Subject: Pick and drop head for cracker stacks

Hello,

We are a young company with a snack packaging machine, and our first machines must be running in bakeries this season. We still lack the pick and drop head: it takes stacks of crackers from our feeder, keeps back the top cracker and drops the counted rest into the pack. We need ten a year.

The crackers are 48 mm across and 4 mm thick, in stacks of up to four. The cracker kept back starts the next stack. The others must land flat. Packs come late at times, so a counted stack must be able to wait while the next is fed. We need 20 stacks a minute. The pick must carry 0.2 kg, for heavier biscuits later.

Stacks come in at least 50 mm above the level where the head lets them go. Feeder slopes differ, so an operator must be able to set the head by hand, without tools, from level to 20° nose down. That setting must hold 5 N m. The up-and-down motion must be rated for 290 N, and must not sink when the power fails.

The bay is 750 mm high, 550 mm long and 350 mm wide, lines included. One fitter hangs the head, so keep it under 15 kg. Our frame grips a 16 mm square upright at both ends, over 410 mm. Near the pack it has two M6 screws, 16 mm apart. We bring dry air at 6 bar in a 6 mm tube, 24 V and signals on a 19-pole M23 plug, and 48 V for up to 115 W on a 9-pole M17 plug.

The head works behind a guard, in dry air full of crumbs, and is wiped daily. Whatever touches the crackers must suit food.

It will be built by a sheet-metal and welding shop with a small lathe and mill. There are no moulds or dies, and one person assembles.

---

**What the crackers and the jams ask**

Four crackers make a stack 16 mm high and 48 mm wide. The 0.2 kg payload weighs 2 N, so handling forces are small. Jams set the structure: 290 N along the lift, and 5 N m on the angle setting. At 20 stacks a minute a cycle has 3 s.

**Decisions**

1. **Two pockets, one above the other.** A single pocket would block the feeder whenever a pack is late. An upper chute therefore takes the stack, and a fixed box below holds it until the pack arrives.

2. **Floors that part in the middle.** A single sliding floor must travel at least 48 mm and drags the stack one way. Two opposed shutters share the travel. A bought long-stroke air gripper moves each pair 30 mm a side, and its rack and pinion keep them in step. The floor edges then stand 30.5 mm from the centre, outside the cracker's 24 mm radius. With a 20 mm stroke they would stop at 20.5 mm, still under the cracker. Guide strips narrow each pocket from 58 to 50 mm, so the stack has 1 mm a side.

3. **Suction for the top cracker.** Claws would have to enter between crackers 4 mm thick. A 20 mm food-grade silicone bellows cup is rated at 11 N, 5.6 times the payload's weight. It is 25 mm high free and 11.5 mm pressed. That 13.5 mm covers the 12 mm between a stack of one and a stack of four.

4. **Vacuum through the rod.** A compact cylinder of 20 mm bore and 50 mm stroke has a hollow through rod, so no hose hangs beside the cup. It lifts with π/4 × (20² − 10²) × 0.6 = 141 N. A regulator lets it down at 1.5 bar, estimated at 16 N after friction, so a stack that is too high stalls it.

5. **An electric slide for the lift.** An air cylinder stops at two places, but the letting-go height must follow the tilt. I take a ball-screw slide with 100 mm stroke and 5 mm lead.
   - Speed: 3000 rpm × 5 mm = 250 mm/s.
   - Force upward at 3.8 A: (3.8 × 0.095 − 0.1) N m × 0.9 × 2π / 0.005 m = 295 N, under the slide's 300 N.
   - Force downward: limited to 2 A, which gives 102 N.
   - Holding: about 4.5 kg hangs on the screw, which needs 45 × 0.005 / 2π = 0.036 N m. The spring-applied brake holds 0.32 N m.
   - The flat motor, 33 mm long, keeps the rigid parts near 643 mm high.

6. **Keeping the chute off the box.** With the arm as drawn, 1° nose down, the chute lets go 9 mm above contact, too small a gap for a 48 mm cracker to turn over. A limit switch trips 2 mm further down. A screw head in the rail meets the end of a slot 4 mm after that, 3 mm before contact. The slot is in the bridge that carries the vacuum generator, so the stop needs no bracket of its own.

7. **A hand-set tilt.** The arm turns in bronze bushes between two 3 mm cheeks. Two M8 wing screws run in arc slots at 61 mm radius, which give 30°. At 1 N m by hand, each pulls 1 / (0.2 × 0.008) = 625 N. About 100 N of that springs the cheek in, so the two friction faces carry 625 and 525 N. At a friction of 0.15, the pair holds 2 × 0.15 × 1150 × 0.061 = 21 N m. A downward jam of 102 + 45 = 147 N at the shutters' tip, 124 mm from the pivot, asks 18 N m. An inclination sensor on the arm tells the controller the setting. For each degree nose down, it raises the working place by 2.2 mm.

8. **Welded sheet for bracket and arm.** Milled blocks of this size would tie up the shop's small mill. The cheeks, arm sides, web and ribs are 3 mm stainless 304, and the pockets and shutters are 2 mm. Tabs in slots locate the main plates for TIG welding. Dowel holes in the pocket plates are drilled after welding, when the seams have shrunk.

9. **One post, aimed once.** The slide hangs from a 30 × 4 mm cross tube, clamped by a U-bolt to the 16 mm post. The tube turns and slides while the chute is aimed at the box. An M8 screw then pins it. With 290 N and about 100 N of weight, 126 mm from the post, the moment is 49 N m. If the post's ends act as hinges, 49 × 259/410 = 31 N m reaches the drilled section. Its modulus is (16 − 8) × 16²/6 = 341 mm³, so the stress is about 91 MPa. The same 290 N out at the chute's tip, 170 mm across from the post, adds 31 N m over 597 mm³, or about 52 MPa. The sum, about 143 MPa, stays within the 235 MPa of S235.

10. **Lines that follow two motions.** The 10 mm vacuum hose makes one loop from generator to rod, which takes up both the slide's and the cup's travel. Three valves sit behind the slide. Switch leads and cylinder tubes run in a tied bundle. A plate on the cross tube takes the machine's three connections.

**Making ten a year**

- Sheet pieces: laser cut, then folded where needed at an inner radius of one thickness. No dies of their own.
- Guide strips: laser cut, bevel ground.
- Bushes, collars and rod adapters: turned, in phosphor bronze, stainless 303 and aluminium 6061.
- Spacer block and post saddle: milled aluminium.
- Post and cross tube: sawn and drilled.
- Bought: slide, motor, cylinder, two grippers, vacuum generator, valve terminal, cup, switches, fittings.

**Putting it together**

1. Set the clinch nuts while their sheets are free. Weld the bracket, arm, chute and box. Press in the bushes.
2. Weld the flange and socket plate to the cross tube, fit the connectors and clamp the tube to the post.
3. Build motor, mount plate, stop screw, bridge, generator and valves on the slide. Bolt it to the flange on two dowels.
4. Screw the bracket to the yoke.
5. Build cylinder, cup and upper pocket on the arm. Set it between the cheeks and fit pivots and wing screws.
6. Bolt the lower station to the frame's M6 screws. Aim the chute, then drill for the lock screw.
7. Lay and tie the lines. Set the drive's cap of 115 W, then the speeds at low pressure.

For service, the cup unscrews at its G1/8 thread. Each shutter comes off with two M4 screws and returns to place on two dowels.

**Check against the brief**

- Stacks of up to four, top one kept: reach met, 13.5 mm of spring against 12 mm. Whether the cup keeps the top one depends on its grip, which is open below.
- Landing flat: to be tested, above all nose down.
- A stack waits while the next is fed: met, in the box, where three crackers take 12 of 48 mm. Whether the next crackers slide in cleanly over the one kept back is to be tested.
- 20 a minute: to be tested. The strokes and the fall add up to about 1.5 s of the 3 s over the slide's full travel with the arm level, before ramps, valve delays and feeding.
- 0.2 kg: met on a tight surface, 2 N against 11 N. Crackers leak air, so the grip on them is to be tested.
- 50 mm between feeding and letting go: met, 92 mm with the arm level and 51 mm at 20° nose down, where the working place rises. With the slide 29 mm lower on the post, only about 22 mm would be left there. This height uses nearly all of the slide's 100 mm. A frame's tolerance can eat the 1 mm to spare, so the height from box screws to post must be measured before the post is drilled.
- Level to 20° by hand: met, from 6° nose up to 24° nose down.
- Setting holds 5 N m: 21 N m by calculation. It depends on the operator's hand, so to be tested.
- Lift rated for 290 N: not shown upward at the slide. The 295 N is 2% over on estimated friction, and 45 N of it carries the head itself. The force must be measured, and the motor enlarged if it falls short. Missed downward, where I limit the drive to 102 N so that a jam does not slip the tilt clamp. It is missed at the chute too: an upward snag at its tip slips that clamp at about (21 − 2.5) / 0.128 = 145 N, since the arm's own weight already asks 2.5 N m. The slip spares the arm, but the miss stays open: the buyer must say whether the 290 N has to reach the chute, both ways. If so, the tilt lock must hold (290 + 45) × 0.124 = 42 N m, and shutters and slide must grow too.
- No sinking without power: met, 0.32 against 0.036 N m.
- Bay: met on the drawing, about 700 × 480 × 275 mm. The hose loop is to be checked on the first head.
- 15 kg: estimated at 11 kg, to be weighed.
- 115 W: met in steady lifting, where the shaft gives (0.036 / 0.9 + 0.1) × 314 = 44 W. Full force and full speed together would miss it: the shaft alone would then give 0.36 × 314 = 113 W, with the motor's losses on top. I therefore set the drive to cap its input at 115 W, which slows the motor there; what that adds to the cycle is to be measured.
- Frame, air and plugs: met, with a 16 mm post 410 mm long, M6 nuts 16 mm apart, a 6 mm air union, and M23 19-pole and M17 9-pole sockets.
- Food contact: met with stainless 304 and food-grade silicone.
- Crumbs and daily wiping: not shown. The generator has a filter, but the slide's rail and the gripper rods lie open. Their makers must confirm the sealing, or covers must be added.
- Running this season: undecided until the suppliers give delivery times.

The main weak spot is the tilted arm. The hard stop protects the box only near the level setting and with the nose higher. With the nose lower, protection rests on the sensor and the controller. Before release, the controller must be shown to stop the slide when the sensor fails. The shutters come next: a full downward jam on them may reach about 195 MPa, close to yield, and is to be tested. If they bend, they need thicker sheet.

Next to do: get the buyer's answer on the 290 N. This holds up the release, as the model below has neither the stronger tilt lock nor the larger shutters and slide that a yes would ask for.

design.py (build123d, millimetres) builds the pieces and their assembly, and ends with product, the parts list, where each made piece names the folder of its shop programs. Its other words: bodies: what moves as one, the first standing still; joins: how the copies of a body hold; joints: a tree, each at 0 in the pose drawn; stops: copies that meet at the end of a range; couples: gears, screws, belts and cables; springs: their two ends; cables: drawn only; order: each copy with the way it comes from, and how far; show: about six seconds of the product at work; stands: false if it is held, hung or bolted down; mounted: what a wall, door or bench holds; part_of: the larger machine; yearly: how many are made in a year; spec: the ratings, loads, sizes and flows of such a product; drives: what moves each axis; tools: tool points with their payload; unit: two parts of one bought reducer or screw. Part 1 of 4:

FILE: design.py
"""Pick and drop head for stacks of crackers: a ball-screw slide carries a hand-tilted arm with a suction cup and a
chute; two long-stroke grippers open the floors of the chute and of the box that stands under it."""

import math
from functools import cache

from build123d import *


# Stock and fits
HEAVY, PLATE, SHEET = 4, 3, 2  # the gauges of stainless; each is bent at an inner radius of one thickness
SLOT_PLAY = 0.2  # of a tab in its slot
WELD_POCKET = 5  # round ends of a tab's slot, filled by the plug weld
PITCH = {3: 0.5, 4: 0.7, 5: 0.8, 6: 1, 8: 1.25}  # ISO 261, coarse
CLEAR = {4: 4.5, 5: 5.5, 6: 6.6, 8: 9}  # ISO 273, medium
G18, G14 = (9.73, 0.907), (13.16, 1.337)  # ISO 228 pipe threads: major diameter, pitch
DOWEL, DOWEL_TIGHT, DOWEL_PLAY = 5, 0.02, 0.1
PIN, PIN_PLAY, PIN_DEPTH = 3, 0.03, 6  # the stations' dowels; PIN_PLAY is that of a reamed hole
CLINCH_NUTS = {4: (5.4, 7.9, 2), 6: (8.7, 11, 4)}  # hole, body, height

# Slide: z runs up its axis from the front cap, x from the rail's side to the base
SLIDE_AT, LEAN = (141, 0, 334.7), 8.5
SLIDE_STROKE, SLIDE_OUT, LEAD = 100, 40, 5
SLIDE_W, SLIDE_H, SLIDE_L, SLIDE_CAP = 53, 66, 236, 10
SLIDE_GROOVES = (28.5, 45)
OVER_BOX, SLIDE_LIMIT, SLIDE_STOP = 53, 55, 59  # further out than drawn: working place, limit switch and hard stop; the box lies 3 beyond
END_SWITCHES = [193 - out for out in (0, SLIDE_OUT + SLIDE_LIMIT)]  # reference and limit
SCREW_X, SCREW_D, SLIDE_BORE = 35.5, 12.7, 30
THRUST_D, THRUST_BORE, THRUST_L, NUT_L = 22, 16, 169, 32
RAIL_W, RAIL_T, RAIL_L, RAIL_PITCH, RAIL_STEM = 35, 6, 230, 10, 17
RAIL_PAIR, RAIL_THREAD, RAIL_THREAD_L = 5.2, 5, 9.5
RAIL_HOLES = [(y, 6 + k * RAIL_PITCH) for k in range(RAIL_L // RAIL_PITCH - 1) for y in ((-RAIL_PAIR, RAIL_PAIR) if k % 9 == 3 else (0,))]
RACE_X, BALL, CARRIAGE_L, CARRIAGES = 9, 3, 40, (14, 60)
YOKE_TOP, YOKE_T = -SLIDE_OUT - 1.5, 14
YOKE_SCREWS = [(x, y) for x in (8, 54) for y in (-17, 17)]
YOKE_DOWELS = [(31, -19), (31, 19)]
BASE_SCREWS = [(y, z) for y in (-18, 18) for z in (40, 120)]
BASE_DOWELS = [(0, 40), (0, 120)]
SPINDLE_BEARING, JOURNAL, COUPLING_Z, COUPLING_L, COUPLING_SCREW = (204, 218), 8, 227, 24, 246
MOTOR_W, MOTOR_L, MOTOR_HOLES, MOTOR_PILOT, BELL_L = 55, 33, 44.5, 40, 33
MOTOR_Z = SLIDE_L + BELL_L
STATOR_D, STATOR_BORE, STATOR_Z, AIR_GAP, WINDING_HEAD = 50, 35, (7.5, 21.5), 0.6, 4
BRAKE_D, BRAKE_Z, BRAKE_DISC, BRAKE_GAP = 39, (-16.5, -2.5), (-6.5, -4.5), 0.1  # on the motor's drive end, inside the coupling housing
TORQUE_PER_AMP, IDLE_TORQUE, SCREW_YIELD = 0.095, 0.1, 0.9  # N m; the ball screw's efficiency
LIFT_AMPS, PUSH_AMPS = 3.8, 2  # the servo drive's current limits, upward and downward

# Mounting
MOUNT_T, MOUNT_W, MOUNT_Z, MOUNT_CORNER = 6, 144, (20, 138), 15
MOUNT_BOLTS = [(y, z) for y in (-59, 59) for z in (49, 115)]
MOUNT_SLOT = (61, 82, 10, 44)  # y, z, width, length
CARRIER_X, CARRIER_Z, CARRIER_NEAR = SLIDE_H + MOUNT_T, (30, 172), -68
CARRIER_TOP = (-48, 64, 94)  # the top flange: from y, to y, out to x
FLANGE_T, FLANGE_Y, FLANGE_Z, FLANGE_EAR = 10, (35, 76, 124), (35, 132), 77  # the cross tube's end plate
FLANGE_DOWELS = [(45, 45), (45, 122)]
TERMINAL_SCREWS = [(87, -20), (87, 50)]
CROSS_D, CROSS_WALL, CROSS_PLAY, CROSS_X, CROSS_Y, CROSS_Z = 30, 4, 0.3, (52, 215), 98, 448.7
POST_W, POST_EDGE, POST_X, POST_Y, POST_Z = 16, 1, 142.3, 126, (190, 600)
LOCK_SCREW, LOCK_HOLE = 8, 8.2  # pins the cross tube to the post
U_BOLT, SADDLE_W, SADDLE_HALF, SADDLE_TOP, SADDLE_GAP = 6, 30, 25, 38, 6
U_SPAN = CROSS_D + U_BOLT
CONDUIT_D, CONDUIT_BORE, CONDUIT_RIB, CONDUIT_X, CONDUIT_DROP = 32, 26, 3.5, (70, 189), 40
# The machine's connections, in a plate at the cross tube's free end: y and z from the tube's axis, thread, its pitch, rear shell and its length
SOCKET_PLATE, SOCKET_PLAY, SOCKET_BARREL = ((-20, 48), (-59, 20)), 0.3, 18
SIGNAL_SOCKET = ((0, -CONDUIT_DROP), 23, 1, CONDUIT_D, CONDUIT_X[0] - CROSS_X[0] - HEAVY)
MOTOR_SOCKET, AIR_SOCKET = ((32, -8), 17, 1, 21, 24), ((30, -CONDUIT_DROP), 14, 1, 17, 6)
SOCKETS = SIGNAL_SOCKET, MOTOR_SOCKET, AIR_SOCKET
TUBE_CLIP, TUBE_CLIP_ANGLE, TUBE_CLIP_LEG, TUBE_CLIP_WALL = (20, 30), -35, 11, 1.2  # on the slide's far side: x and z of its screw

# Vacuum generator, in the slide's coordinates
GEN_X, GEN_Y, GEN_Z = (-30, -9.5), (-72, 19), (74.5, 215)
GEN_MID = sum(GEN_X) / 2
GEN_SCREW, GEN_DOWEL, GEN_THREAD = (-8.5, 157), (-8.5, 130.5), 4
GEN_FILTER_Y, GEN_FILTER_Z, GEN_WINDOW = -10.5, 124.5, (-51, 86.5, 102)
GEN_COVER = [(GEN_Y[0], 143.5), (-40.5, 143.5), (-40.5, 197.5), (-22, 197.5), (-22, GEN_Z[1]), (GEN_Y[0], GEN_Z[1])]
GEN_SUPPLY_Y, GEN_VACUUM_Y, GEN_PLUG_Y, GEN_PORT_L = 4.5, -24, -51, 18
BRIDGE_Z, BRIDGE_X = (83, 230), 22
BRIDGE_SCREWS = [(13, z) for z in (125, 171, 217)]
STOP_SCREW, STOP_HEAD, STOP_SLOT = RAIL_HOLES[-1], 8.5, 10.5

# Cheeks: x and z from the pivot, parallel to the slide's
PIVOT = (-66, -165)
CHEEK_GAP = 64
CHEEK_FRONT = [(121, 118, 6), (40, 118, 6), (-19, 65, 8), (-21, 31, 8), (-10.5, 16, 8), (-10.5, -10.5, 10), (7, -10.5, 4), (12, -8, 2), (45, -40, 6)]
BACK_FROM, BACK_ANGLE, BACK_L, BACK_INSET = (56, -43), 41, 160, 9
BACK_SPAN, BACK_TABS, BACK_TAB = (0, 148), (14, 134), 16
HEAD_X, HEAD_TAB, HEAD_TAB_X = (-3, 64), 26, 36
HEAD_Z = YOKE_TOP - YOKE_T - PLATE / 2
WINDOW, WINDOW_AT, WINDOW_ANGLE = 45, (62, 73), 30
TIES_AT, TIE_WEB, TIE_SLOT, LEAD_SLOT = (-17, 11), 11, (6, 3), (15, 15, 11, 3)
CLAMP_R, CLAMP_BOLT, CLAMP_SLOT, CLAMP_AT = 61, 8, (-7, 23), 16  # angles from the slide's axis
TICKS, TICK_FROM, TICK_PITCH, TICK_L, TICK_DEPTH = 6, 11, 3.5, 4, 0.3
PIVOT_D, BUSH_D, BUSH_FLANGE, BUSH_LIP, SHIM, COLLAR_D, COLLAR_T = 12, 14, 19, 0.7, 1, 20, 5
PIVOT_PLAY, BUSH_TIGHT = 0.1, 0.04  # the press closes the bush by up to 0.04, which leaves 0.06
SIDE_PLAY, END_PLAY = 0.3, 0.5  # on each side: between clamp pad and cheek, and between pivot collar and bush
BUSH_EDGE, COLLAR_EDGES = 0.3, (0.3, 1)
JOURNAL_L = SHIM + SIDE_PLAY + PLATE + BUSH_LIP + END_PLAY
PAD_D, PAD_LEAD, CLAMP_NECK, CLAMP_BUSH_L, CLINCH_HOLE = 19, 0.7, 13.5, 13, CLINCH_NUTS[6][0]
PILOT_D, PILOT_L = CLINCH_HOLE - 0.06, 1.8  # centres the collar in the arm's side

# Arm: z runs up the cup's axis from the top of the shelf
ARM_PIVOT, ARM_SET, ARM_LOBE = (98, -83), 7.5, 13
ARM_GAP = CHEEK_GAP - 2 * (SIDE_PLAY + SHIM + PLATE)
ARM_SLOPE, ARM_NOSE, ARM_TOP, ARM_TAIL, ARM_NOTCH = 25, -20, (48, 17), 160, 138
SPARE_HOLE = 40  # degrees from the clamp's hole
SHELF_W, SHELF_X, SHELF_LIPS, SHELF_TAB, ROD_HOLE = 70, (-27, 27.5), (-19, 20.5), 14, 14
WEB_AT, WEB_ANGLE, WEB_TAB = (41, 0.5), -50, 17
WEB_SPAN, WEB_RELIEF = (-15, 72), (14, 3)
TILT_SENSOR, TILT_SENSOR_X, TILT_SENSOR_SCREW = (22, 30, 9), 24, 10  # on the web
RIB_Y, RIB_X, RIB_FROM, RIB_KNEE, RIB_TAB, RIB_HOLE = 21, (72, 90), -4, -63, 9, (80, -61, 5)
RIB_WEB_TAB, RIB_FOOT_TAB = 18, 82.5  # the middles of the rib's tabs: along the web, and in x

# Compact cylinder to ISO 21287, bore 20, with a hollow through rod
CYL_W, CYL_L, CYL_CAP, CYL_BORE, CYL_HOLES, CYL_STROKE = 35.5, 89, 12, 20, 22, 50
ROD_D, ROD_BORE, ROD_OUT, ROD_THREAD, PISTON_L = 10, 3.8, 5.5, 16, 14
ROD_ENDS = (-CYL_STROKE - ROD_OUT, CYL_L + ROD_OUT)
ADAPTER_AF, ADAPTER_GRIP, ADAPTER_THREAD, HOSE_ADAPTER_L, CUP_ADAPTER_L = 18, 11, 13, 31, 26
HOSE_ADAPTER, CUP_ADAPTER = (HOSE_ADAPTER_L, G14, 9), (CUP_ADAPTER_L, G18, 8.5)  # length, port, its depth
ADAPTER_EDGE, ADAPTER_CORNER, TAP_ROOM = 0.4, 1.4, 2.5
CUP_D, CUP_WAIST, CUP_HEX, CUP_LIP, CUP_FOLDS = 20, 6.5, 5, 2.2, 4  # the waist is a radius
CUP_H, CUP_FREE = 11.5, 25  # the bellows pressed on four crackers, and free: its lip then reaches 1.5 past the top of a single one
CRACKER_D, CRACKER_T, CRACKER_X = 48, 4, (-1, -1, -2.5, -1)

# Stations: x runs from the gripper's middle to the pocket
UPPER_AT, LOWER_AT = (49.5, 0, -99), (-35.2, 0, 31)
GRIP_X, GRIP_L, GRIP_H, GRIP_STROKE = (-16.5, 13), 86, 40, 30
GRIP_RODS, GRIP_ROD, GRIP_BORE, GRIP_BUSH, RACK_OUT = (6, 9), 6, 10, 6, 19
GRIP_BOLT_Y, GRIP_PORT_X, GRIP_PORTS, GRIP_SWITCH_X = 36, -2, (-34, 19, 34), 5.5
POCKET_PINS, ANGLE_PINS = [(-37, 16.5), (37, 16.5)], [(-26, 0), (26, 0)]  # y and z of the dowels in the gripper's front and back
MODULE, PINION_TEETH, C_SWITCH_L = 0.6, 22, 23
FINGER_X, FINGER_Y, FINGER_H, TONGUE_X = (-14.5, 15.5), (43.5, 53), 32, 31
JAW_SCREWS, JAW_DOWELS = [(23, -9.5), (23, 9.5)], [(19.5, 0), (27, 0)]
SHUTTER_X, SHUTTER_FLOOR, SHUTTER_KNEE, SHUTTER_TIP, SHUTTER_GAP, SHUTTER_PLAY = (16, 75), -22, 31, -16.5, 0.5, 1
POCKET_W, POCKET_Z, POCKET_TAB = 62, (SHUTTER_FLOOR + SHEET + SHUTTER_PLAY, 29), (17, 14)
BOX_X, BOX_SLOPE = 82, 10
GUIDE_L, GUIDE_W, GUIDE_LAND, GUIDE_BEVEL, BOX_GUIDE_X = 40, 16, 0.6, 20, 45.5
LEAD_CLIP_AT = (45, 21)  # x and z on the box's far wall
BLOCK_T, BLOCK_GROOVE = 8, (4, 2)
CHUTE_L, CHUTE_TOP, CHUTE_NOSE = 57, 27, (16.5, 33)
ANGLE_Z, ANGLE_X, ANGLE_TONGUE = (-12, 22), (-31.5, -41), 52
FOOT_W, FOOT_Z, FOOT_TIP, FOOT_RELIEF, FOOT_NUTS = 95, (-15, 12), -58, 8, [(-46, 17), (-30, 17)]

# Lines
LEAD_D, TRUNK_D, BUNDLE_D, TAPE = 3, 10, 12, 19
LINES_Z = 28.7  # the height from which the lines' free points are measured

SLIDE = Pos(*SLIDE_AT) * Rot(0, -LEAN, 0)
CHEEK = SLIDE * Pos(PIVOT[0], 0, PIVOT[1])
ARM = CHEEK * Rot(0, ARM_SET, 0) * Pos(-ARM_PIVOT[0], 0, -ARM_PIVOT[1])
UPPER = ARM * Pos(*UPPER_AT) * Rot(0, 0, 180)
LOWER = Pos(*LOWER_AT)
CLAMP = CHEEK * Rot(0, CLAMP_AT, 0) * Pos(0, 0, CLAMP_R)
WORLD = Pos()

UP, DOWN = Rot(0, 0, 0), Rot(180, 0, 0)  # these turn a piece's +z that way
LEFT, RIGHT, NEAR, FAR = Rot(0, -90, 0), Rot(0, 90, 0), Rot(90, 0, 0), Rot(-90, 0, 0)
CUT, ADD = Mode.SUBTRACT, Mode.ADD


def along(start, angle, length, aside=0):
    """The point so far from start in that direction, and so far to the left of it."""
    c, s = math.cos(math.radians(angle)), math.sin(math.radians(angle))
    return start[0] + length * c - aside * s, start[1] + length * s + aside * c


def tan(angle):
    return math.tan(math.radians(angle))


def tap_drill(d, pitch):
    return round(d - pitch, 1)


def both(size):
    return -size, size


def square(pitch):
    return [(x, y) for x in both(pitch / 2) for y in both(pitch / 2)]


def block(xs, ys, zs, mode=ADD):
    """A box between three pairs of coordinates."""
    with Locations((sum(xs) / 2, sum(ys) / 2, sum(zs) / 2)):
        Box(abs(xs[1] - xs[0]), abs(ys[1] - ys[0]), abs(zs[1] - zs[0]), mode=mode)


def rod(d, start, end, mode=ADD):
    """A cylinder from point to point."""
    way = Vector(end) - Vector(start)
    with Locations(Plane(origin=start, z_dir=way)):
        Cylinder(d / 2, way.length, align=(Align.CENTER, Align.CENTER, Align.MIN), mode=mode)


def rod_x(d, y, z, xs, mode=ADD):
    rod(d, (xs[0], y, z), (xs[1], y, z), mode)


def rod_y(d, x, z, ys, mode=ADD):
    rod(d, (x, ys[0], z), (x, ys[1], z), mode)


def rod_z(d, x, y, zs, mode=ADD):
    rod(d, (x, y, zs[0]), (x, y, zs[1]), mode)


def outline(*corners):
    """A polygon; a third number rounds its corner."""
    face = Face(Wire.make_polygon([c[:2] for c in corners]))
    for x, y, radius in [c for c in corners if len(c) == 3]:
        face = face.fillet_2d(radius, [face.vertices().sort_by_distance((x, y, 0))[0]])
    return face if face.normal_at().Z > 0 else -face


def turned(*corners):
    """A round solid about z, from the corners (radius, z) of its half section."""
    with BuildPart(mode=Mode.PRIVATE) as part:
        revolve(Plane.XZ * outline(*corners), axis=Axis.Z)
    return part.part


def ring(outer, bore, zs, edge=0):
    """A sleeve about z, its outer edges broken by edge."""
    r, (low, high) = outer / 2, zs
    rim = [(r - edge, low), (r, low + edge), (r, high - edge), (r - edge, high)] if edge else [(r, low), (r, high)]
    return turned((bore / 2, low), *rim, (bore / 2, high))


def hexagon(flats, zs, edge=0.5):
    """A hexagon about z with turned-off corners."""
    with BuildPart(mode=Mode.PRIVATE) as part:
        with BuildSketch(Plane.XY.offset(zs[0])):
            RegularPolygon(flats / 2, 6, major_radius=False)
        extrude(amount=zs[1] - zs[0])
        add(ring(flats * 1.16, 0, zs, edge), mode=Mode.INTERSECT)
    return part.part


def weld_slot(length):
    """The slot for a tab of plate, with a weld pocket at each end."""
    with BuildSketch(mode=Mode.PRIVATE) as slot:
        Rectangle(length, PLATE + SLOT_PLAY)
        with Locations((-length / 2, 0), (length / 2, 0)):
            Circle(WELD_POCKET / 2)
    return slot.sketch


def folded(thickness, *corners):
    """The section of a folded sheet whose middle line runs through the corners."""
    points = [Vector(c) for c in corners]
    ways = [(b - a).normalized() for a, b in zip(points, points[1:])]
    faces = []
    for side in (1, -1):
        out = [Vector(-w.Y, w.X) * side * thickness / 2 for w in ways]
        bends = [(*tuple(p + m + n)[:2], thickness * (1 if a.cross(b).Z * side > 0 else 2)) for p, m, n, a, b in zip(points[1:], out, out[1:], ways, ways[1:])]
        faces.append([tuple(points[0] + out[0])[:2], *bends, tuple(points[-1] + out[-1])[:2]])
    return outline(*faces[0], *faces[1][::-1])


# Head bracket


def make_cheek():
    # The weld beads that fill the pockets of the tabs' slots, here and on the arm, are left out
    with BuildPart() as cheek:
        with BuildSketch(Plane.XZ):
            add(outline(*CHEEK_FRONT, (*BACK_FROM, 4), (*along(BACK_FROM, BACK_ANGLE, BACK_L), 6)))
            Circle(BUSH_D / 2, mode=CUT)
            with Locations(Location(WINDOW_AT, WINDOW_ANGLE)):
                RectangleRounded(WINDOW, WINDOW, 3, mode=CUT)
                with Locations(*[(x, -WINDOW / 2 - TIE_WEB - TIE_SLOT[1] / 2) for x in TIES_AT]):
                    Rectangle(*TIE_SLOT, mode=CUT)  # for the tube's ties
            with Locations(along(BACK_FROM, BACK_ANGLE, *LEAD_SLOT[:2])):
                SlotOverall(*LEAD_SLOT[2:], rotation=BACK_ANGLE, mode=CUT)
            with BuildLine(mode=Mode.PRIVATE) as arc:
                CenterArc((0, 0), CLAMP_R, 90 - CLAMP_SLOT[1], CLAMP_SLOT[1] - CLAMP_SLOT[0])
            SlotArc(arc.edge(), CLEAR[CLAMP_BOLT], mode=CUT)
            with Locations((HEAD_TAB_X - PIVOT[0], HEAD_Z - PIVOT[1])):
                add(weld_slot(HEAD_TAB), mode=CUT)
            with Locations(*[Location(along(BACK_FROM, BACK_ANGLE, s, BACK_INSET), BACK_ANGLE) for s in BACK_TABS]):
                add(weld_slot(BACK_TAB), mode=CUT)
        extrude(amount=PLATE / 2, both=True)
        chamfer(cheek.edges().filter_by(GeomType.CIRCLE).filter_by(lambda e: math.isclose(e.radius, BUSH_D / 2)), BUSH_EDGE)
        with BuildSketch(Plane.XZ.offset(PLATE / 2)):  # tilt scale, read against the arm's upper edge
            for start, end in tilt_ticks():
                add(outline(*[along(p, scale_angle(), s) for p, s in ((start, -0.1), (start, 0.1), (end, 0.1), (end, -0.1))]))
        extrude(amount=-TICK_DEPTH, mode=CUT)
    return cheek.part


def scale_angle():
    (x1, z1, _), (x0, z0, _) = CHEEK_FRONT[1:3]
    return math.degrees(math.atan2(z1 - z0, x1 - x0))


def tilt_ticks():
    return [[along(CHEEK_FRONT[2], scale_angle(), TICK_FROM + k * TICK_PITCH, -d) for d in (0.5, 0.5 + TICK_L)] for k in range(TICKS)]


def make_head_plate():
    with BuildPart() as plate:
        with BuildSketch():
            with Locations((sum(HEAD_X) / 2, 0)):
                Rectangle(HEAD_X[1] - HEAD_X[0], CHEEK_GAP)
            with Locations((HEAD_TAB_X, 0)):
                Rectangle(HEAD_TAB, CHEEK_GAP + 2 * PLATE)
            with Locations(*YOKE_SCREWS):
                Circle(CLEAR[5] / 2, mode=CUT)
            with Locations(*YOKE_DOWELS):
                Circle((DOWEL + SLOT_PLAY) / 2, mode=CUT)
        extrude(amount=PLATE / 2, both=True)
    return plate.part


BACK = CHEEK * Pos(BACK_FROM[0], 0, BACK_FROM[1]) * Rot(0, -BACK_ANGLE, 0) * Pos(0, 0, BACK_INSET)


def make_back_plate():
    first = along(BACK_FROM, BACK_ANGLE, 0, BACK_INSET)[0] + PIVOT[0]
    with BuildPart() as plate:
        with BuildSketch():
            with Locations((sum(BACK_SPAN) / 2, 0)):
                Rectangle(BACK_SPAN[1] - BACK_SPAN[0], CHEEK_GAP)
            with Locations(*[(s, 0) for s in BACK_TABS]):
                Rectangle(BACK_TAB, CHEEK_GAP + 2 * PLATE)
            with Locations(*[((x - first) / math.cos(math.radians(BACK_ANGLE)), y) for x, y in YOKE_SCREWS]):
                SlotOverall(22, 13, mode=CUT)  # the driver's way to the yoke screws
        extrude(amount=PLATE / 2, both=True)
    return plate.part


def make_pivot_bush():
    """Pressed in from outside; its flange is the thrust washer under the collar."""
    r, bore, edge = (BUSH_D + BUSH_TIGHT) / 2, PIVOT_D / 2, BUSH_EDGE
    with BuildPart() as bush:
        add(turned((bore + edge, -BUSH_LIP), (BUSH_FLANGE / 2, -BUSH_LIP), (BUSH_FLANGE / 2, 0), (r, 0), (r, PLATE - edge), (r - edge, PLATE), (bore + edge, PLATE), (bore, PLATE - edge), (bore, edge - BUSH_LIP)))
    return bush.part


def make_pivot_collar():
    """Its pilot stands in the arm's side, and the screw draws the journal's shoulder against that, which leaves the cheek free."""
    r, pilot, bore, (lead, edge), end = (PIVOT_D - PIVOT_PLAY) / 2, PILOT_D / 2, CLEAR[6] / 2, COLLAR_EDGES, -JOURNAL_L - PILOT_L
    with BuildPart() as collar:
        add(turned(
            (bore, end), (pilot - lead, end), (pilot, end + lead), (pilot, -JOURNAL_L), (r - lead, -JOURNAL_L), (r, lead - JOURNAL_L), (r, 0),
            (COLLAR_D / 2, 0), (COLLAR_D / 2, COLLAR_T - edge), (COLLAR_D / 2 - edge, COLLAR_T), (bore, COLLAR_T)))
    return collar.part


def make_clamp_bush():
    """The wing screw's nut. Its flange is the pad against which the knob squeezes the cheek, so the screw draws on the bush alone;
    its press fit bears only the 100 N or so that spring the cheek in by the side play."""
    r, bore, edge, end = (BUSH_D + BUSH_TIGHT) / 2, CLAMP_BOLT / 2, BUSH_EDGE, SHIM - CLAMP_BUSH_L
    with BuildPart() as bush:
        add(turned(
            (bore, end), (CLAMP_NECK / 2 - edge, end), (CLAMP_NECK / 2, end + edge), (CLAMP_NECK / 2, -PLATE - 1), (r, -PLATE), (r, 0),
            (PAD_D / 2, 0), (PAD_D / 2, SHIM - PAD_LEAD), (PAD_D / 2 - PAD_LEAD, SHIM), (bore + edge, SHIM), (bore, SHIM - edge)))
    return bush.part


# Arm


ARM_CLAMP, ARM_SPARE = (along(ARM_PIVOT, 90 - CLAMP_AT + ARM_SET + turn, CLAMP_R) for turn in (0, SPARE_HOLE))


def make_arm_side():
    front, (px, pz), slope = SHELF_X[0] + PLATE, ARM_PIVOT, tan(ARM_SLOPE)
    upper = lambda x: ARM_TOP[1] - (x - ARM_TOP[0]) * slope
    with BuildPart() as side:
        with BuildSketch(Plane.XZ):
            add(outline(
                (front, ARM_NOSE), (px - ARM_LOBE, ARM_NOSE - (px - ARM_LOBE - front) * slope, 5), (px - ARM_LOBE, pz - ARM_LOBE, ARM_LOBE - 1),
                (px + 5, pz - ARM_LOBE, ARM_LOBE - 1), (ARM_TAIL, upper(ARM_TAIL) - 12, 5), (ARM_TAIL, upper(ARM_TAIL), 5), (*ARM_TOP, 8),
                (SHELF_X[1], ARM_TOP[1], 2), (SHELF_X[1], -PLATE, PLATE), (front + PLATE, -PLATE), (front, -2 * PLATE)))
            with Locations((0, -PLATE / 2)):
                Rectangle(SHELF_TAB, PLATE)
            with Locations(Location((ARM_NOTCH, upper(ARM_NOTCH)), -ARM_SLOPE)):
                Rectangle(4, 12, mode=CUT)
            with Locations(Location(WEB_AT, WEB_ANGLE)):
                add(weld_slot(WEB_TAB), mode=CUT)
            with Locations(ARM_PIVOT):
                Circle(CLINCH_HOLE / 2, mode=CUT)
            with Locations(ARM_CLAMP):
                Circle(BUSH_D / 2, mode=CUT)
            with Locations(ARM_SPARE):
                Circle(CLEAR[CLAMP_BOLT] / 2, mode=CUT)
        extrude(amount=PLATE / 2, both=True)
    return side.part


def make_shelf():
    front, rear = SHELF_X[0] + PLATE / 2, SHELF_X[1] - PLATE / 2
    with BuildPart() as shelf:
        with BuildSketch(Plane.XZ):
            add(folded(PLATE, (front, SHELF_LIPS[0]), (front, -PLATE / 2), (rear, -PLATE / 2), (rear, SHELF_LIPS[1])))
        extrude(amount=SHELF_W / 2, both=True)
        fillet(shelf.edges().filter_by(Axis.X).group_by(Axis.Z)[0] + shelf.edges().filter_by(Axis.X).group_by(Axis.Z)[-1], 4)
        with BuildSketch():
            Circle(ROD_HOLE / 2)
            with Locations(*square(CYL_HOLES)):
                Circle(CLEAR[5] / 2)
            with Locations(*[(0, y) for y in both((ARM_GAP + PLATE) / 2)]):
                Rectangle(SHELF_TAB + SLOT_PLAY, PLATE + SLOT_PLAY)
        extrude(amount=-PLATE, mode=CUT)
    return shelf.part


def make_web():
    """Closes the arm's sides and the hanger ribs into a channel."""
    with BuildPart() as web:
        with BuildSketch():
            with Locations((sum(WEB_SPAN) / 2, 0)):
                Rectangle(WEB_SPAN[1] - WEB_SPAN[0], ARM_GAP)
            Rectangle(WEB_TAB, ARM_GAP + 2 * PLATE)
            with Locations(*[(round(math.dist(WEB_AT, ARM_SPARE)), y) for y in both(ARM_GAP / 2)]):
                RectangleRounded(WEB_RELIEF[0], 2 * WEB_RELIEF[1], 2, mode=CUT)  # clear of the sides' spare holes
            with Locations(*[(RIB_WEB_TAB, y) for y in both(RIB_Y)]):
                Rectangle(RIB_TAB + SLOT_PLAY, PLATE + SLOT_PLAY, mode=CUT)
            with Locations(*[(TILT_SENSOR_X, y) for y in both(TILT_SENSOR_SCREW)]):
                Circle(4 / 2, mode=CUT)  # M4
        extrude(amount=PLATE / 2, both=True)
    return web.part


def make_hanger_rib():
    foot, top = UPPER_AT[2] + ANGLE_Z[1], along(WEB_AT, WEB_ANGLE, RIB_FROM, -PLATE / 2)
    elbow = (RIB_X[1], top[1] + (RIB_X[1] - top[0]) * tan(WEB_ANGLE))
    width = (top[0] - RIB_X[0]) * math.sin(math.radians(-WEB_ANGLE)) + (top[1] - RIB_KNEE) * math.cos(math.radians(WEB_ANGLE))
    with BuildPart() as rib:
        with BuildSketch(Plane.XZ):
            add(outline(top, (*along(top, WEB_ANGLE, 0, -width), 3), (RIB_X[0], RIB_KNEE, 3), (RIB_X[0], foot), (RIB_X[1], foot), (*elbow, 5)))
            with Locations(Location(along(WEB_AT, WEB_ANGLE, RIB_WEB_TAB, -PLATE / 2), WEB_ANGLE), (RIB_FOOT_TAB, foot)):
                Rectangle(RIB_TAB, 2 * PLATE)
            with Locations(RIB_HOLE[:2]):
                Circle(RIB_HOLE[2] / 2, mode=CUT)
        extrude(amount=PLATE / 2, both=True)
    return rib.part


def make_gripper_angle():
    x, z = GRIP_X[0] - PLATE / 2, ANGLE_Z[1] - PLATE / 2
    with BuildPart() as angle:
        with BuildSketch(Plane.XZ):
            add(folded(PLATE, (x, ANGLE_Z[0]), (x, z), (ANGLE_X[0], z)))
        extrude(amount=GRIP_L / 2, both=True)
        fillet(angle.edges().filter_by(Axis.X).group_by(Axis.Z)[0], 3)
        block(ANGLE_X, both(ANGLE_TONGUE / 2), (ANGLE_Z[1] - PLATE, ANGLE_Z[1]))  # tongue under the hanger ribs
        with BuildSketch(Plane.XY.offset(z)):
            with Locations(*[(UPPER_AT[0] - RIB_FOOT_TAB, y) for y in both(RIB_Y)]):
                Rectangle(RIB_TAB + SLOT_PLAY, PLATE + SLOT_PLAY)
        extrude(amount=PLATE / 2, both=True, mode=CUT)
        for y in both(GRIP_BOLT_Y):
            rod_x(CLINCH_NUTS[4][0], y, 0, (x - PLATE, x + PLATE), CUT)
        for pin in ANGLE_PINS:
            rod_x(PIN + DOWEL_PLAY, *pin, (x - PLATE, x + PLATE), CUT)
    return angle.part


def adapter(length, port, port_depth):
    """A hexagon that takes the rod's M8 end at z = 0 and a pipe thread at the other; thread sealant seals and locks both."""
    r, core, drilled, edge = port[0] / 2, tap_drill(*port) / 2, length - port_depth - TAP_ROOM, ADAPTER_EDGE
    with BuildPart(mode=Mode.PRIVATE) as part:
        add(hexagon(ADAPTER_AF, (0, length), ADAPTER_CORNER))
        add(turned((0, 0), (4 + edge, 0), (4, edge), (4, ADAPTER_THREAD), (0, ADAPTER_THREAD)), mode=CUT)
        rod_z(tap_drill(8, PITCH[8]), 0, 0, (0, length), CUT)
        add(turned((0, drilled - core * tan(31)), (core, drilled), (core, length - port_depth), (r, length - port_depth), (r, length - edge), (r + edge, length), (0, length)), mode=CUT)
    return part.part


def make_hose_adapter():
    return adapter(*HOSE_ADAPTER)


def make_cup_adapter():
    return adapter(*CUP_ADAPTER)


# Stations


def make_pocket_plate():
    with BuildPart() as plate:
        with BuildSketch(Plane.YZ):
            with Locations((0, sum(POCKET_Z) / 2)):
                RectangleRounded(GRIP_L, POCKET_Z[1] - POCKET_Z[0], 4)
            with Locations(*[(y, 0) for y in both(GRIP_BOLT_Y)]):
                Circle(CLEAR[4] / 2, mode=CUT)
            with Locations(*POCKET_PINS):
                Circle((PIN + DOWEL_PLAY) / 2, mode=CUT)
            with Locations(*[(y, POCKET_TAB[0]) for y in both((POCKET_W - SHEET) / 2)]):
                Rectangle(SHEET + SLOT_PLAY, POCKET_TAB[1] + SLOT_PLAY, mode=CUT)
        extrude(amount=SHEET)
    return plate.part


def make_chute():
    """One of the chute's two walls; its tab stands in the pocket plate, which is the chute's back."""
    low = POCKET_Z[0]
    with BuildPart() as chute:
        with BuildSketch(Plane.XZ):
            add(outline((0, low), (CHUTE_L, low, 3), (CHUTE_L, CHUTE_TOP - CHUTE_NOSE[1], 3), (CHUTE_L - CHUTE_NOSE[0], CHUTE_TOP, 3), (0, CHUTE_TOP)))
            with Locations((0, POCKET_TAB[0])):
                Rectangle(2 * SHEET, POCKET_TAB[1])
        extrude(amount=SHEET / 2, both=True)
    return chute.part


def make_guide_strip():
    """A pair leaves 50 for the crackers, so that neither shutter drags the stack aside; the bevel leads it in."""
    knee = GUIDE_L - (HEAVY - GUIDE_LAND) / tan(GUIDE_BEVEL)
    with BuildPart() as strip:
        with BuildSketch(Plane.XZ):
            add(outline((0, 0), (GUIDE_L, 0), (GUIDE_L, GUIDE_LAND), (knee, HEAVY), (0, HEAVY)))
        extrude(amount=GUIDE_W / 2, both=True)
    return strip.part


def make_box():
    """The sloping end wall lies in the plane x = 0, and hangs from z = 0."""
    y, high, reach = (POCKET_W - SHEET) / 2, POCKET_Z[1] - POCKET_Z[0], BOX_X - GRIP_X[1] - SHEET
    root = -2.5 * SHEET
    top, bottom = root * tan(BOX_SLOPE), -high / math.cos(math.radians(BOX_SLOPE))

    def level(back, down):
        return along((0, 0), BOX_SLOPE, -back, -down)

    with BuildPart() as box:
        with BuildSketch(Plane.XY.offset(top)):
            add(folded(SHEET, (root, -y), (-SHEET / 2, -y), (-SHEET / 2, y), (root, y)))
        extrude(amount=bottom - top)
        with BuildSketch(*[Plane.XZ.offset(side) for side in both(y)]):
            add(outline((root, top), level(reach, 0), level(reach, high), level(20, high), (root, bottom)))
            with Locations(Location(level(reach, POCKET_Z[1] - POCKET_TAB[0]), BOX_SLOPE)):
                Rectangle(2 * SHEET, POCKET_TAB[1])
        extrude(amount=SHEET / 2, both=True)
    return box.part


def shutter(side):
    """A wall on the finger's tongue, and half of the pocket's floor."""
    y, z = side * (FINGER_Y[1] - SHEET / 2), SHUTTER_FLOOR + SHEET / 2
    with BuildPart(mode=Mode.PRIVATE) as part:
        with BuildSketch(Plane.YZ.offset(SHUTTER_X[0])):
            add(folded(SHEET, (y, FINGER_H / 2), (y, z), (side * SHUTTER_GAP, z)))
        extrude(amount=SHUTTER_X[1] - SHUTTER_X[0])
        with BuildSketch(Plane.XZ.offset(-y)):
            add(outline((SHUTTER_KNEE, FINGER_H / 2), (SHUTTER_X[1], SHUTTER_TIP), (SHUTTER_X[1], FINGER_H / 2)))
            with Locations(*JAW_SCREWS):
                Circle(CLEAR[4] / 2)
            with Locations(*JAW_DOWELS):
                Circle((PIN + PIN_PLAY) / 2)  # reamed, which holds the floor's tip within 0.2
        extrude(amount=SHEET, both=True, mode=CUT)
    return part.part


def make_left_shutter():
    return shutter(1)


def make_right_shutter():
    return shutter(-1)


def make_foot():
    # The two upright corners between back and gussets are welded after folding; they are drawn open
    y, z, back = (FOOT_W - SHEET) / 2, FOOT_Z[0] + SHEET / 2, GRIP_X[0] - SHEET / 2
    root, heel = GRIP_X[0] - 2 * SHEET, GRIP_X[0] - SHEET - FOOT_RELIEF
    with BuildPart() as foot:
        with BuildSketch(Plane.YZ.offset(FOOT_TIP)):  # floor and gussets
            add(folded(SHEET, (-y, FOOT_Z[1]), (-y, z), (y, z), (y, FOOT_Z[1])))
        extrude(amount=GRIP_X[0] - SHEET - FOOT_TIP - SLOT_PLAY)
        with BuildSketch(Plane.XZ):
            add(outline((FOOT_TIP, FOOT_Z[0] + 3 * SHEET), (root - SHEET, FOOT_Z[1]), (FOOT_TIP, FOOT_Z[1])))
            add(outline((heel, FOOT_Z[0]), (heel, FOOT_Z[0] + 2 * SHEET + FOOT_RELIEF, FOOT_RELIEF - 1), (back, FOOT_Z[0] + 2 * SHEET + FOOT_RELIEF), (back, FOOT_Z[0])))
        extrude(amount=FOOT_W, both=True, mode=CUT)
        with BuildSketch(Plane.XZ):  # back
            add(folded(SHEET, (back, FOOT_Z[1]), (back, z), (heel, z)))
        extrude(amount=GRIP_BOLT_Y + 4, both=True)
        block((back - SHEET / 2, back + SHEET / 2), both(FOOT_W / 2), (FOOT_Z[0] + 3 * SHEET, FOOT_Z[1]))
        for side in both(GRIP_BOLT_Y):
            rod_x(CLEAR[4], side, 0, (root, GRIP_X[0]), CUT)
        for x, side in FOOT_NUTS:
            rod_z(CLINCH_HOLE, x, side, (FOOT_Z[0], z + SHEET), CUT)
    return foot.part


def make_spacer_block():
    with BuildPart() as spacer:
        block((0, BLOCK_T), both(GRIP_L / 2), (POCKET_Z[0], GRIP_H / 2))
        for side in both(1):
            block((BLOCK_T / 2 - BLOCK_GROOVE[0] / 2, BLOCK_T / 2 + BLOCK_GROOVE[0] / 2), (side * (GRIP_L / 2 - BLOCK_GROOVE[1]), side * GRIP_L), both(GRIP_H), CUT)
            rod_x(CLEAR[4], side * GRIP_BOLT_Y, 0, (0, BLOCK_T), CUT)
        for pin in POCKET_PINS:
            rod_x(PIN + DOWEL_PLAY, *pin, (0, BLOCK_T), CUT)
    return spacer.part


# Mounting


def make_generator_bridge():
    """An angle on the slide's far side. The head of a screw in the rail runs in its slot, whose lower end is the slide's hard stop."""
    x, y, stop = GEN_X[1] + HEAVY / 2, (SLIDE_W + HEAVY) / 2, YOKE_TOP + STOP_SCREW[1]
    low, high = stop - SLIDE_STOP - STOP_HEAD / 2, stop + SLIDE_OUT + STOP_SLOT / 2 + 2
    with BuildPart() as bridge:
        with BuildSketch(Plane.XY.offset(BRIDGE_Z[0])):
            add(folded(HEAVY, (x, -SLIDE_W / 2), (x, y), (BRIDGE_X, y)))
        extrude(amount=BRIDGE_Z[1] - BRIDGE_Z[0])
        fillet(bridge.edges().filter_by(Axis.Y).group_by(Axis.X)[-1] + bridge.edges().filter_by(Axis.X).group_by(Axis.Y)[0], 4)
        with BuildSketch(Plane.YZ.offset(x)):
            with Locations((STOP_SCREW[0], (low + high) / 2)):
                SlotOverall(high - low, STOP_SLOT, rotation=90)
        extrude(amount=HEAVY / 2, both=True, mode=CUT)
        for hole in BRIDGE_SCREWS:
            rod_y(CLEAR[4], *hole, (0, SLIDE_W), CUT)
        rod_x(GEN_THREAD, *GEN_SCREW, (x - HEAVY, x + HEAVY), CUT)
        rod_x(DOWEL - DOWEL_TIGHT, *GEN_DOWEL, (x - HEAVY, x + HEAVY), CUT)
    return bridge.part


def make_mount_plate():
    with BuildPart() as plate:
        with BuildSketch(Plane.YZ):
            with Locations((0, sum(MOUNT_Z) / 2)):
                Rectangle(MOUNT_W, MOUNT_Z[1] - MOUNT_Z[0])
            chamfer(vertices(), MOUNT_CORNER)
            fillet(vertices(), 5)
            with Locations(*[(y, MOUNT_SLOT[1]) for y in both(MOUNT_SLOT[0])]):
                RectangleRounded(*MOUNT_SLOT[2:], 3, mode=CUT)
            with Locations(*MOUNT_BOLTS):
                Circle(CLEAR[8] / 2, mode=CUT)
            with Locations(*BASE_SCREWS):
                Circle(CLEAR[5] / 2, mode=CUT)
            with Locations(*BASE_DOWELS, *FLANGE_DOWELS):
                Circle((DOWEL + DOWEL_PLAY) / 2, mode=CUT)
        extrude(amount=MOUNT_T)
    return plate.part


def make_carrier():
    """Bracket of the valve terminal."""
    x, z = CARRIER_X + PLATE / 2, CARRIER_Z[1] - PLATE / 2
    with BuildPart() as carrier:
        block((CARRIER_X, CARRIER_X + PLATE), (CARRIER_NEAR, MOUNT_W / 2), (CARRIER_Z[0], CARRIER_Z[1] - 2 * PLATE))
        fillet(carrier.edges().filter_by(Axis.X).group_by(Axis.Z)[0], 6)
        with BuildSketch(Plane.XZ.offset(-CARRIER_TOP[1])):
            add(folded(PLATE, (x, z - 10), (x, z), (CARRIER_TOP[2], z)))
        extrude(amount=CARRIER_TOP[1] - CARRIER_TOP[0])
        fillet(carrier.edges().filter_by(Axis.Z).group_by(Axis.X)[-1], 5)
        for hole in MOUNT_BOLTS:
            rod_x(CLEAR[8], *hole, (x - PLATE, x + PLATE), CUT)
        for hole in BASE_SCREWS:
            rod_x(11, *hole, (x - PLATE, x + PLATE), CUT)  # room for the screw heads
        for hole in FLANGE_DOWELS:
            rod_x(CLEAR[DOWEL], *hole, (x - PLATE, x + PLATE), CUT)
        for hole in TERMINAL_SCREWS:
            rod_z(CLEAR[4], *hole, (z - PLATE, z + PLATE), CUT)
    return carrier.part


NEAR_BOLTS, FAR_BOLTS = MOUNT_BOLTS[:2], MOUNT_BOLTS[2:]


def make_tube_flange():
    """Takes the mount plate's two far bolts and two dowels; the cross tube passes through its ear at the slide's lean, and is welded on both sides."""
    (inner, step, outer), (low, high), slant = FLANGE_Y, FLANGE_Z, math.cos(math.radians(LEAN))
    tube_z = (CROSS_Z - SLIDE_AT[2]) / slant - (CARRIER_X + PLATE + FLANGE_T / 2) * tan(LEAN)
    with BuildPart() as flange:
        with BuildSketch(Plane.YZ):
            add(outline((inner, low, 6), (step, low, 6), (step, FLANGE_EAR, 6), (outer, FLANGE_EAR, 12), (outer, high, 12), (inner, high, 6)))
            with Locations((CROSS_Y, tube_z)):
                SlotOverall(CROSS_D / slant + FLANGE_T * tan(LEAN) + CROSS_PLAY, CROSS_D + CROSS_PLAY, rotation=90, mode=CUT)
            with Locations(*FAR_BOLTS):
                Circle(8 / 2, mode=CUT)  # M8
            with Locations(*FLANGE_DOWELS):
                Circle((DOWEL - DOWEL_TIGHT) / 2, mode=CUT)
        extrude(amount=FLANGE_T)
    return flange.part


def make_socket_plate():
    (near, far), (low, high) = SOCKET_PLATE
    with BuildPart() as plate:
        with BuildSketch(Plane.YZ):
            add(outline((near, low, 12), (far, low, 12), (far, high, 24), (near, high, 16)))
            Circle((CROSS_D + CROSS_PLAY) / 2, mode=CUT)
            for at, d, *_ in SOCKETS:
                with Locations(at):
                    Circle((d + SOCKET_PLAY) / 2, mode=CUT)
        extrude(amount=HEAVY)
    return plate.part


POST_SADDLE_DEPTH, POST_GROOVE = POST_Y - CROSS_Y + 5, (POST_W + 0.4, POST_Y - CROSS_Y - POST_W / 2)


def make_post_saddle():
    """A block between the cross tube, whose axis is x, and the post."""
    with BuildPart() as saddle:
        block(both(SADDLE_W / 2), (SADDLE_GAP, POST_SADDLE_DEPTH), (-SADDLE_HALF, SADDLE_TOP))
        fillet(saddle.edges().filter_by(Axis.X), 2)
        rod_x(CROSS_D, 0, 0, both(SADDLE_W), CUT)
        block(both(POST_GROOVE[0] / 2), (POST_GROOVE[1], POST_SADDLE_DEPTH), both(2 * SADDLE_TOP), CUT)
        for z in both(U_SPAN / 2):
            rod_y(CLEAR[U_BOLT], 0, z, (0, POST_SADDLE_DEPTH), CUT)
        rod_y(LOCK_HOLE, 0, 0, (0, POST_SADDLE_DEPTH), CUT)
    return saddle.part


def make_post():
    # Square bar; the machine's frame holds both its ends
    with BuildPart() as post:
        with BuildSketch(Plane.XY.offset(POST_Z[0])):
            RectangleRounded(POST_W, POST_W, POST_EDGE)
        extrude(amount=POST_Z[1] - POST_Z[0])
        for z in both(U_SPAN / 2):
            rod_y(CLEAR[U_BOLT], 0, CROSS_Z + z, both(POST_W), CUT)
        rod_y(LOCK_SCREW, 0, CROSS_Z, both(POST_W), CUT)
    return post.part


def make_cross_tube():
    """It turns and slides in the U-bolt while the chute is aimed at the box."""
    with BuildPart() as tube:
        rod_x(CROSS_D, 0, 0, CROSS_X)
        rod_x(CROSS_D - 2 * CROSS_WALL, 0, 0, CROSS_X, CUT)
        rod_y(LOCK_HOLE, POST_X, 0, (0, CROSS_D), CUT)
    return tube.part


# Bought


def t_groove(x, y, angle):
    """The section of a T-slot 8 for a cylinder switch; its mouth lies at x, y and looks along angle."""
    with BuildSketch(mode=Mode.PRIVATE) as groove:
        with Locations(Location((x, y), angle)):
            Rectangle(5, 5.2)
            with Locations((-3.6, 0)):
                Rectangle(2.2, 6.4)
    return groove.sketch


def slide_section(grooves):
    with BuildSketch(mode=Mode.PRIVATE) as section:
        Rectangle(SLIDE_H, SLIDE_W, align=(Align.MIN, Align.CENTER))
        chamfer(section.vertices(), 2)
        Rectangle(RAIL_T + 2, RAIL_W + 1, mode=CUT)
        with Locations(*[(5, y) for y in both(SLIDE_W / 2)]):
            Rectangle(1.5, 1.6, mode=CUT)  # fine flute beside the rail
        for x in grooves:
            for side in both(1):
                add(t_groove(x, side * SLIDE_W / 2, side * 90), mode=CUT)
    return section.sketch


def make_slide_profile():
    with BuildPart() as profile:
        with BuildSketch(Plane.XY.offset(SLIDE_CAP)):
            add(slide_section(SLIDE_GROOVES))
            Rectangle(34, 32, mode=CUT)
            with Locations((SCREW_X, 0)):
                Circle(SLIDE_BORE / 2, mode=CUT)
            with Locations((58, 0)):
                RectangleRounded(4, 16, 1.5, mode=CUT)
        extrude(amount=SLIDE_L - SLIDE_CAP)
        block(SLIDE_GROOVES, (-SLIDE_W / 2, 4.7 - SLIDE_W / 2), (SLIDE_CAP, SLIDE_CAP + 5), CUT)  # notch from groove to groove
        for hole in (*BRIDGE_SCREWS, TUBE_CLIP):
            rod_y(4, *hole, (SLIDE_W / 2, SLIDE_W / 2 - 9), CUT)
        for hole in BASE_SCREWS:
            rod_x(5, *hole, (SLIDE_H, SLIDE_H - 12), CUT)
        for hole in BASE_DOWELS:
            rod_x(DOWEL, *hole, (SLIDE_H, SLIDE_H - 5), CUT)
    return profile.part


def make_slide_cap():
    with BuildPart() as cap:
        with BuildSketch():
            add(slide_section(SLIDE_GROOVES[:1]))
            Rectangle(28, RAIL_STEM + 1, mode=CUT)
            with Locations((SCREW_X, 0)):
                Circle(THRUST_D / 2 + 2, mode=CUT)
        extrude(amount=SLIDE_CAP)
        chamfer(cap.faces().sort_by(Axis.Z)[-1].outer_wire().edges().filter_by(lambda e: e.length > 15), 0.4)
    return cap.part


def make_slide_bush():
    return ring(THRUST_D + 4, THRUST_D + 0.08, (3, SLIDE_CAP))


def make_slide_wiper():
    return ring(THRUST_D + 4, THRUST_D + 0.02, (0, 3))


def make_slide_carriage():
    with BuildPart() as carriage:
        block((4, 17), both(16), (0, CARRIAGE_L))
        block((4, 13.5), both(RAIL_STEM / 2 + 0.3), (0, CARRIAGE_L), CUT)
        with Locations(*[(RACE_X, y, z) for y in both(RAIL_STEM / 2 + 0.1) for z in range(4, CARRIAGE_L, 4)]):
            Sphere(BALL / 2, rotation=(0, 0, 0))
    return carriage.part


def make_slide_rail():
    face = -RAIL_T / 2
    with BuildPart() as rail:
        with BuildSketch():
            Rectangle(RAIL_T, RAIL_W)
            Rectangle(13, RAIL_STEM, align=(Align.MIN, Align.CENTER))
            with Locations(*[(RACE_X, y) for y in both(RAIL_STEM / 2 + 0.1)]):
                Circle(BALL / 2 + 0.04, mode=CUT)
        extrude(amount=RAIL_L)
        for hole in RAIL_HOLES:
            rod_x(7, *hole, (face, face + 2), CUT)  # seat of a centring sleeve
            rod_x(RAIL_THREAD, *hole, (face, face + RAIL_THREAD_L), CUT)
    return rail.part

def make_slide_yoke():
    with BuildPart() as yoke:
        block(HEAD_X, both(SLIDE_W / 2), (-YOKE_T, 0))
        chamfer(yoke.edges().filter_by(Axis.Z), 1)
        rod_z(THRUST_BORE, SCREW_X, 0, (-8, 0), CUT)
        for hole in YOKE_SCREWS:
            rod_z(5, *hole, (-YOKE_T, -2), CUT)
        for hole in YOKE_DOWELS:
            rod_z(DOWEL, *hole, (-YOKE_T, 7 - YOKE_T), CUT)
    return yoke.part


def make_thrust_tube():
    r, bore = THRUST_D / 2, THRUST_BORE / 2
    return turned((0, -8), (bore, -8), (bore, 0), (r, 0), (r, THRUST_L), (bore, THRUST_L), (bore, 6), (0, 6))


def make_ball_nut():
    r, bore = SLIDE_BORE / 2 - 0.1, SCREW_D / 2 + 0.2
    return turned((bore, 0), (THRUST_D / 2, 0), (THRUST_D / 2, -6), (r - 1, -6), (r - 1, 4), (r, 4), (r, 12), (r - 1, 12), (r - 1, NUT_L), (bore, NUT_L))


def make_ball_screw():
    r, end, seat, top = SCREW_D / 2, 52, SPINDLE_BEARING[0], COUPLING_Z + COUPLING_L / 2 - 1
    return turned((0, end), (THRUST_BORE / 2 - 0.1, end), (THRUST_BORE / 2 - 0.1, end + 8), (r, end + 8), (r, seat), (JOURNAL / 2, seat), (JOURNAL / 2, top), (0, top))


def make_inner_ring(zs):
    return ring(12.5, JOURNAL, zs)


def make_outer_ring(zs):
    return ring(22, 12.6, zs, 0.3)


def make_spindle_nut():
    return ring(12.5, JOURNAL, (0, 5), 0.5)


def make_coupling():
    with BuildPart() as coupling:
        add(ring(25, JOURNAL, (0, COUPLING_L), 0.5))
        for z in (8, 15):
            add(ring(26, 19, (z, z + 1)), mode=CUT)
        rod_y(4, 0, COUPLING_SCREW - COUPLING_Z, (0, 13), CUT)
    return coupling.part


def motor_section():
    with BuildSketch(mode=Mode.PRIVATE) as section:
        Rectangle(MOTOR_W, MOTOR_W)
        chamfer(section.vertices(), 3.5)
    return section.sketch


def make_coupling_housing():
    low = SPINDLE_BEARING[0] - SLIDE_L
    with BuildPart() as housing:
        extrude(motor_section(), BELL_L)
        chamfer(housing.faces().sort_by(Axis.Z)[-1].edges(), 0.6)
        rod_z(SLIDE_BORE, 0, 0, (low - 2, 0))
        add(turned((0, low - 2), (9.5, low - 2), (9.5, low), (11, low), (11, low + 14), (9.5, low + 14), (9.5, low + 21), (13.2, low + 21), (13.2, 1), (MOTOR_PILOT / 2, 1), (MOTOR_PILOT / 2, BELL_L), (0, BELL_L)), mode=CUT)
        for hole in square(MOTOR_HOLES):
            rod_z(4, *hole, (BELL_L - 12, BELL_L), CUT)
        rod_y(7, 0, COUPLING_SCREW - SLIDE_L, (0, MOTOR_W), CUT)  # the key's way to the coupling
    return housing.part


# Bought


def make_motor_housing():
    r, seat = STATOR_D / 2, STATOR_Z[0]
    with BuildPart() as housing:
        extrude(motor_section(), MOTOR_L)
        chamfer(housing.edges().filter_by(Plane.XY), 0.6)
        rod_z(MOTOR_PILOT, 0, 0, (BRAKE_Z[1], 0))
        add(turned((0, BRAKE_Z[1]), (9, BRAKE_Z[1]), (9, -1.5), (11, -1.5), (11, 5.5), (14, 5.5), (14, 2.5), (r - 0.8, 2.5), (r - 0.8, seat), (r, seat), (r, MOTOR_L), (0, MOTOR_L)), mode=CUT)
        for hole in square(MOTOR_HOLES):
            rod_z(CLEAR[4], *hole, (0, MOTOR_L), CUT)
            rod_z(7.4, *hole, (MOTOR_L - 5, MOTOR_L), CUT)
        rod_y(14, 12, 16, (MOTOR_W / 2, MOTOR_W / 2 + 8))  # gland of the cable for power, brake and encoder
        rod_y(8.2, 12, 16, (MOTOR_W / 2 + 2, MOTOR_W / 2 + 8), CUT)
    return housing.part


def make_motor_lid():
    return ring(STATOR_D, 0, (MOTOR_L - 2, MOTOR_L))


def make_motor_stator():
    with BuildPart() as stator:
        add(ring(STATOR_D, STATOR_BORE, STATOR_Z))
        add(ring(STATOR_D - 3.6, STATOR_BORE + 2, (STATOR_Z[0] - WINDING_HEAD, STATOR_Z[1] + WINDING_HEAD), 1))
        with PolarLocations(STATOR_BORE / 2, 18):
            Box(1.6, 1.5, 2 * MOTOR_L, mode=CUT)
    return stator.part


def make_motor_rotor():
    r, (low, high), end = STATOR_BORE / 2 - AIR_GAP, STATOR_Z, COUPLING_Z + COUPLING_L / 2 + 1 - MOTOR_Z
    with BuildPart() as rotor:
        add(turned((0, end), (4, end), (4, 5.5), (6, 5.5), (6, 13), (13, 13), (13, low), (r, low), (r, high), (13, high), (13, 16), (6, 16), (6, 21), (4, 21), (4, 28.5), (0, 28.5)))
        block(both(4), (3.5, 4), (end, end + 11), CUT)  # flat for the set screw
    return rotor.part


def make_motor_shield():
    return turned((11, 21), (12.5, 21), (12.5, 26.5), (STATOR_D / 2, 26.5), (STATOR_D / 2, 28), (11, 28))


def make_brake_body():
    """Coil, springs and pressure plate; drawn with current, when the armature lets the disc go."""
    r, (low, high), armature, plate = BRAKE_D / 2, BRAKE_Z, BRAKE_DISC[0] - BRAKE_GAP - 2, BRAKE_DISC[1] + BRAKE_GAP
    return turned((7, low), (r, low), (r, high), (7, high), (7, plate), (r - 2.5, plate), (r - 2.5, armature), (7, armature))


def make_brake_armature():
    return ring(BRAKE_D - 5.2, 14, (BRAKE_DISC[0] - BRAKE_GAP - 2, BRAKE_DISC[0] - BRAKE_GAP))


def make_brake_disc():
    with BuildPart() as disc:
        add(ring(BRAKE_D - 7, JOURNAL, BRAKE_DISC))
        add(ring(13, JOURNAL, (BRAKE_DISC[0] - 4, BRAKE_DISC[1])))
    return disc.part


def make_encoder_board():
    with BuildPart() as board:
        add(ring(48, 0, (29.4, 31)))
        block(both(2.5), both(2.5), (28.8, 29.4))
    return board.part


# Bought


def cylinder_section():
    with BuildSketch(mode=Mode.PRIVATE) as section:
        RectangleRounded(CYL_W, CYL_W, 2.5)
        for angle in (0, 180, 270):
            add(t_groove(*along((0, 0), angle, CYL_W / 2), angle), mode=CUT)
            add(outline(*[along((0, 0), angle, CYL_W / 2 - deep, aside) for deep, aside in ((0, -7), (0.8, -5), (0.8, 5), (0, 7))]), mode=CUT)  # the groove lies in a flute
    return section.sketch


def make_cylinder_barrel():
    with BuildPart() as barrel:
        with BuildSketch(Plane.XY.offset(CYL_CAP)):
            add(cylinder_section())
            Circle(CYL_BORE / 2, mode=CUT)
            with Locations(*square(CYL_HOLES)):
                Circle(2, mode=CUT)
        extrude(amount=CYL_L - 2 * CYL_CAP)
    return barrel.part


def make_cylinder_cap():
    with BuildPart() as cap:
        extrude(cylinder_section(), CYL_CAP)
        chamfer(cap.faces().sort_by(Axis.Z)[-1].edges().filter_by(lambda e: e.length > 10), 0.3)
        add(turned((0, 0), (7.5, 0), (7.5, 3.5), (6, 3.5), (6, CYL_CAP), (0, CYL_CAP)), mode=CUT)
        add(ring(CYL_BORE + 3, CYL_BORE, (CYL_CAP - 1, CYL_CAP)), mode=CUT)
        for hole in square(CYL_HOLES):
            rod_z(5, *hole, (0, 10), CUT)
            rod_z(4, *hole, (0, CYL_CAP), CUT)
        rod_y(5, 0, CYL_CAP / 2, (CYL_W / 2, CYL_W / 2 - 5), CUT)  # M5 port, and its way to the piston
        rod_y(2, 0, CYL_CAP / 2, (CYL_W / 2, 7), CUT)
        rod_z(2, 0, 8, (CYL_CAP / 2, CYL_CAP), CUT)
    return cap.part


def make_cylinder_tie_rod():
    return ring(4, 0, (10, CYL_L - 10))


def make_cap_seal():
    return ring(CYL_BORE + 3, CYL_BORE, (CYL_CAP - 1, CYL_CAP))


def make_rod_seal():
    return turned((ROD_D / 2 + 0.01, 0), (7.5, 0), (7.5, 3.5), (6.8, 3.5), (6.2, 1.5), (5.7, 3.5), (ROD_D / 2 + 0.01, 3.5))


def make_rod_bush():
    return ring(12, ROD_D + 0.06, (3.5, CYL_CAP))


def make_cylinder_rod():
    low, high = ROD_ENDS
    with BuildPart() as part:
        add(ring(ROD_D, 0, ROD_ENDS, 0.5))
        add(ring(8, 0, (low - ROD_THREAD, high + ROD_THREAD), 0.6))
        for x in both(5.5):
            for zs in ((low, low + 4), (high - 4, high)):
                block((x - 1, x + 1), both(ROD_D), zs, CUT)  # spanner flats
        rod_z(ROD_BORE, 0, 0, (low - ROD_THREAD, high + ROD_THREAD), CUT)
    return part.part


def make_piston():
    with BuildPart() as piston:
        add(ring(CYL_BORE - 0.1, ROD_D, (0, PISTON_L), 0.4))
        for zs in ((2, 5.5), (8, 12)):
            add(ring(CYL_BORE, 15, zs), mode=CUT)
    return piston.part


def make_piston_seal():
    return ring(CYL_BORE - 0.02, 15, (2, 5.5), 0.8)


def make_piston_magnet():
    return ring(CYL_BORE - 0.6, 15, (8, 12))


def make_piston_bumper():
    return ring(13.5, ROD_D, (0, 0.5))
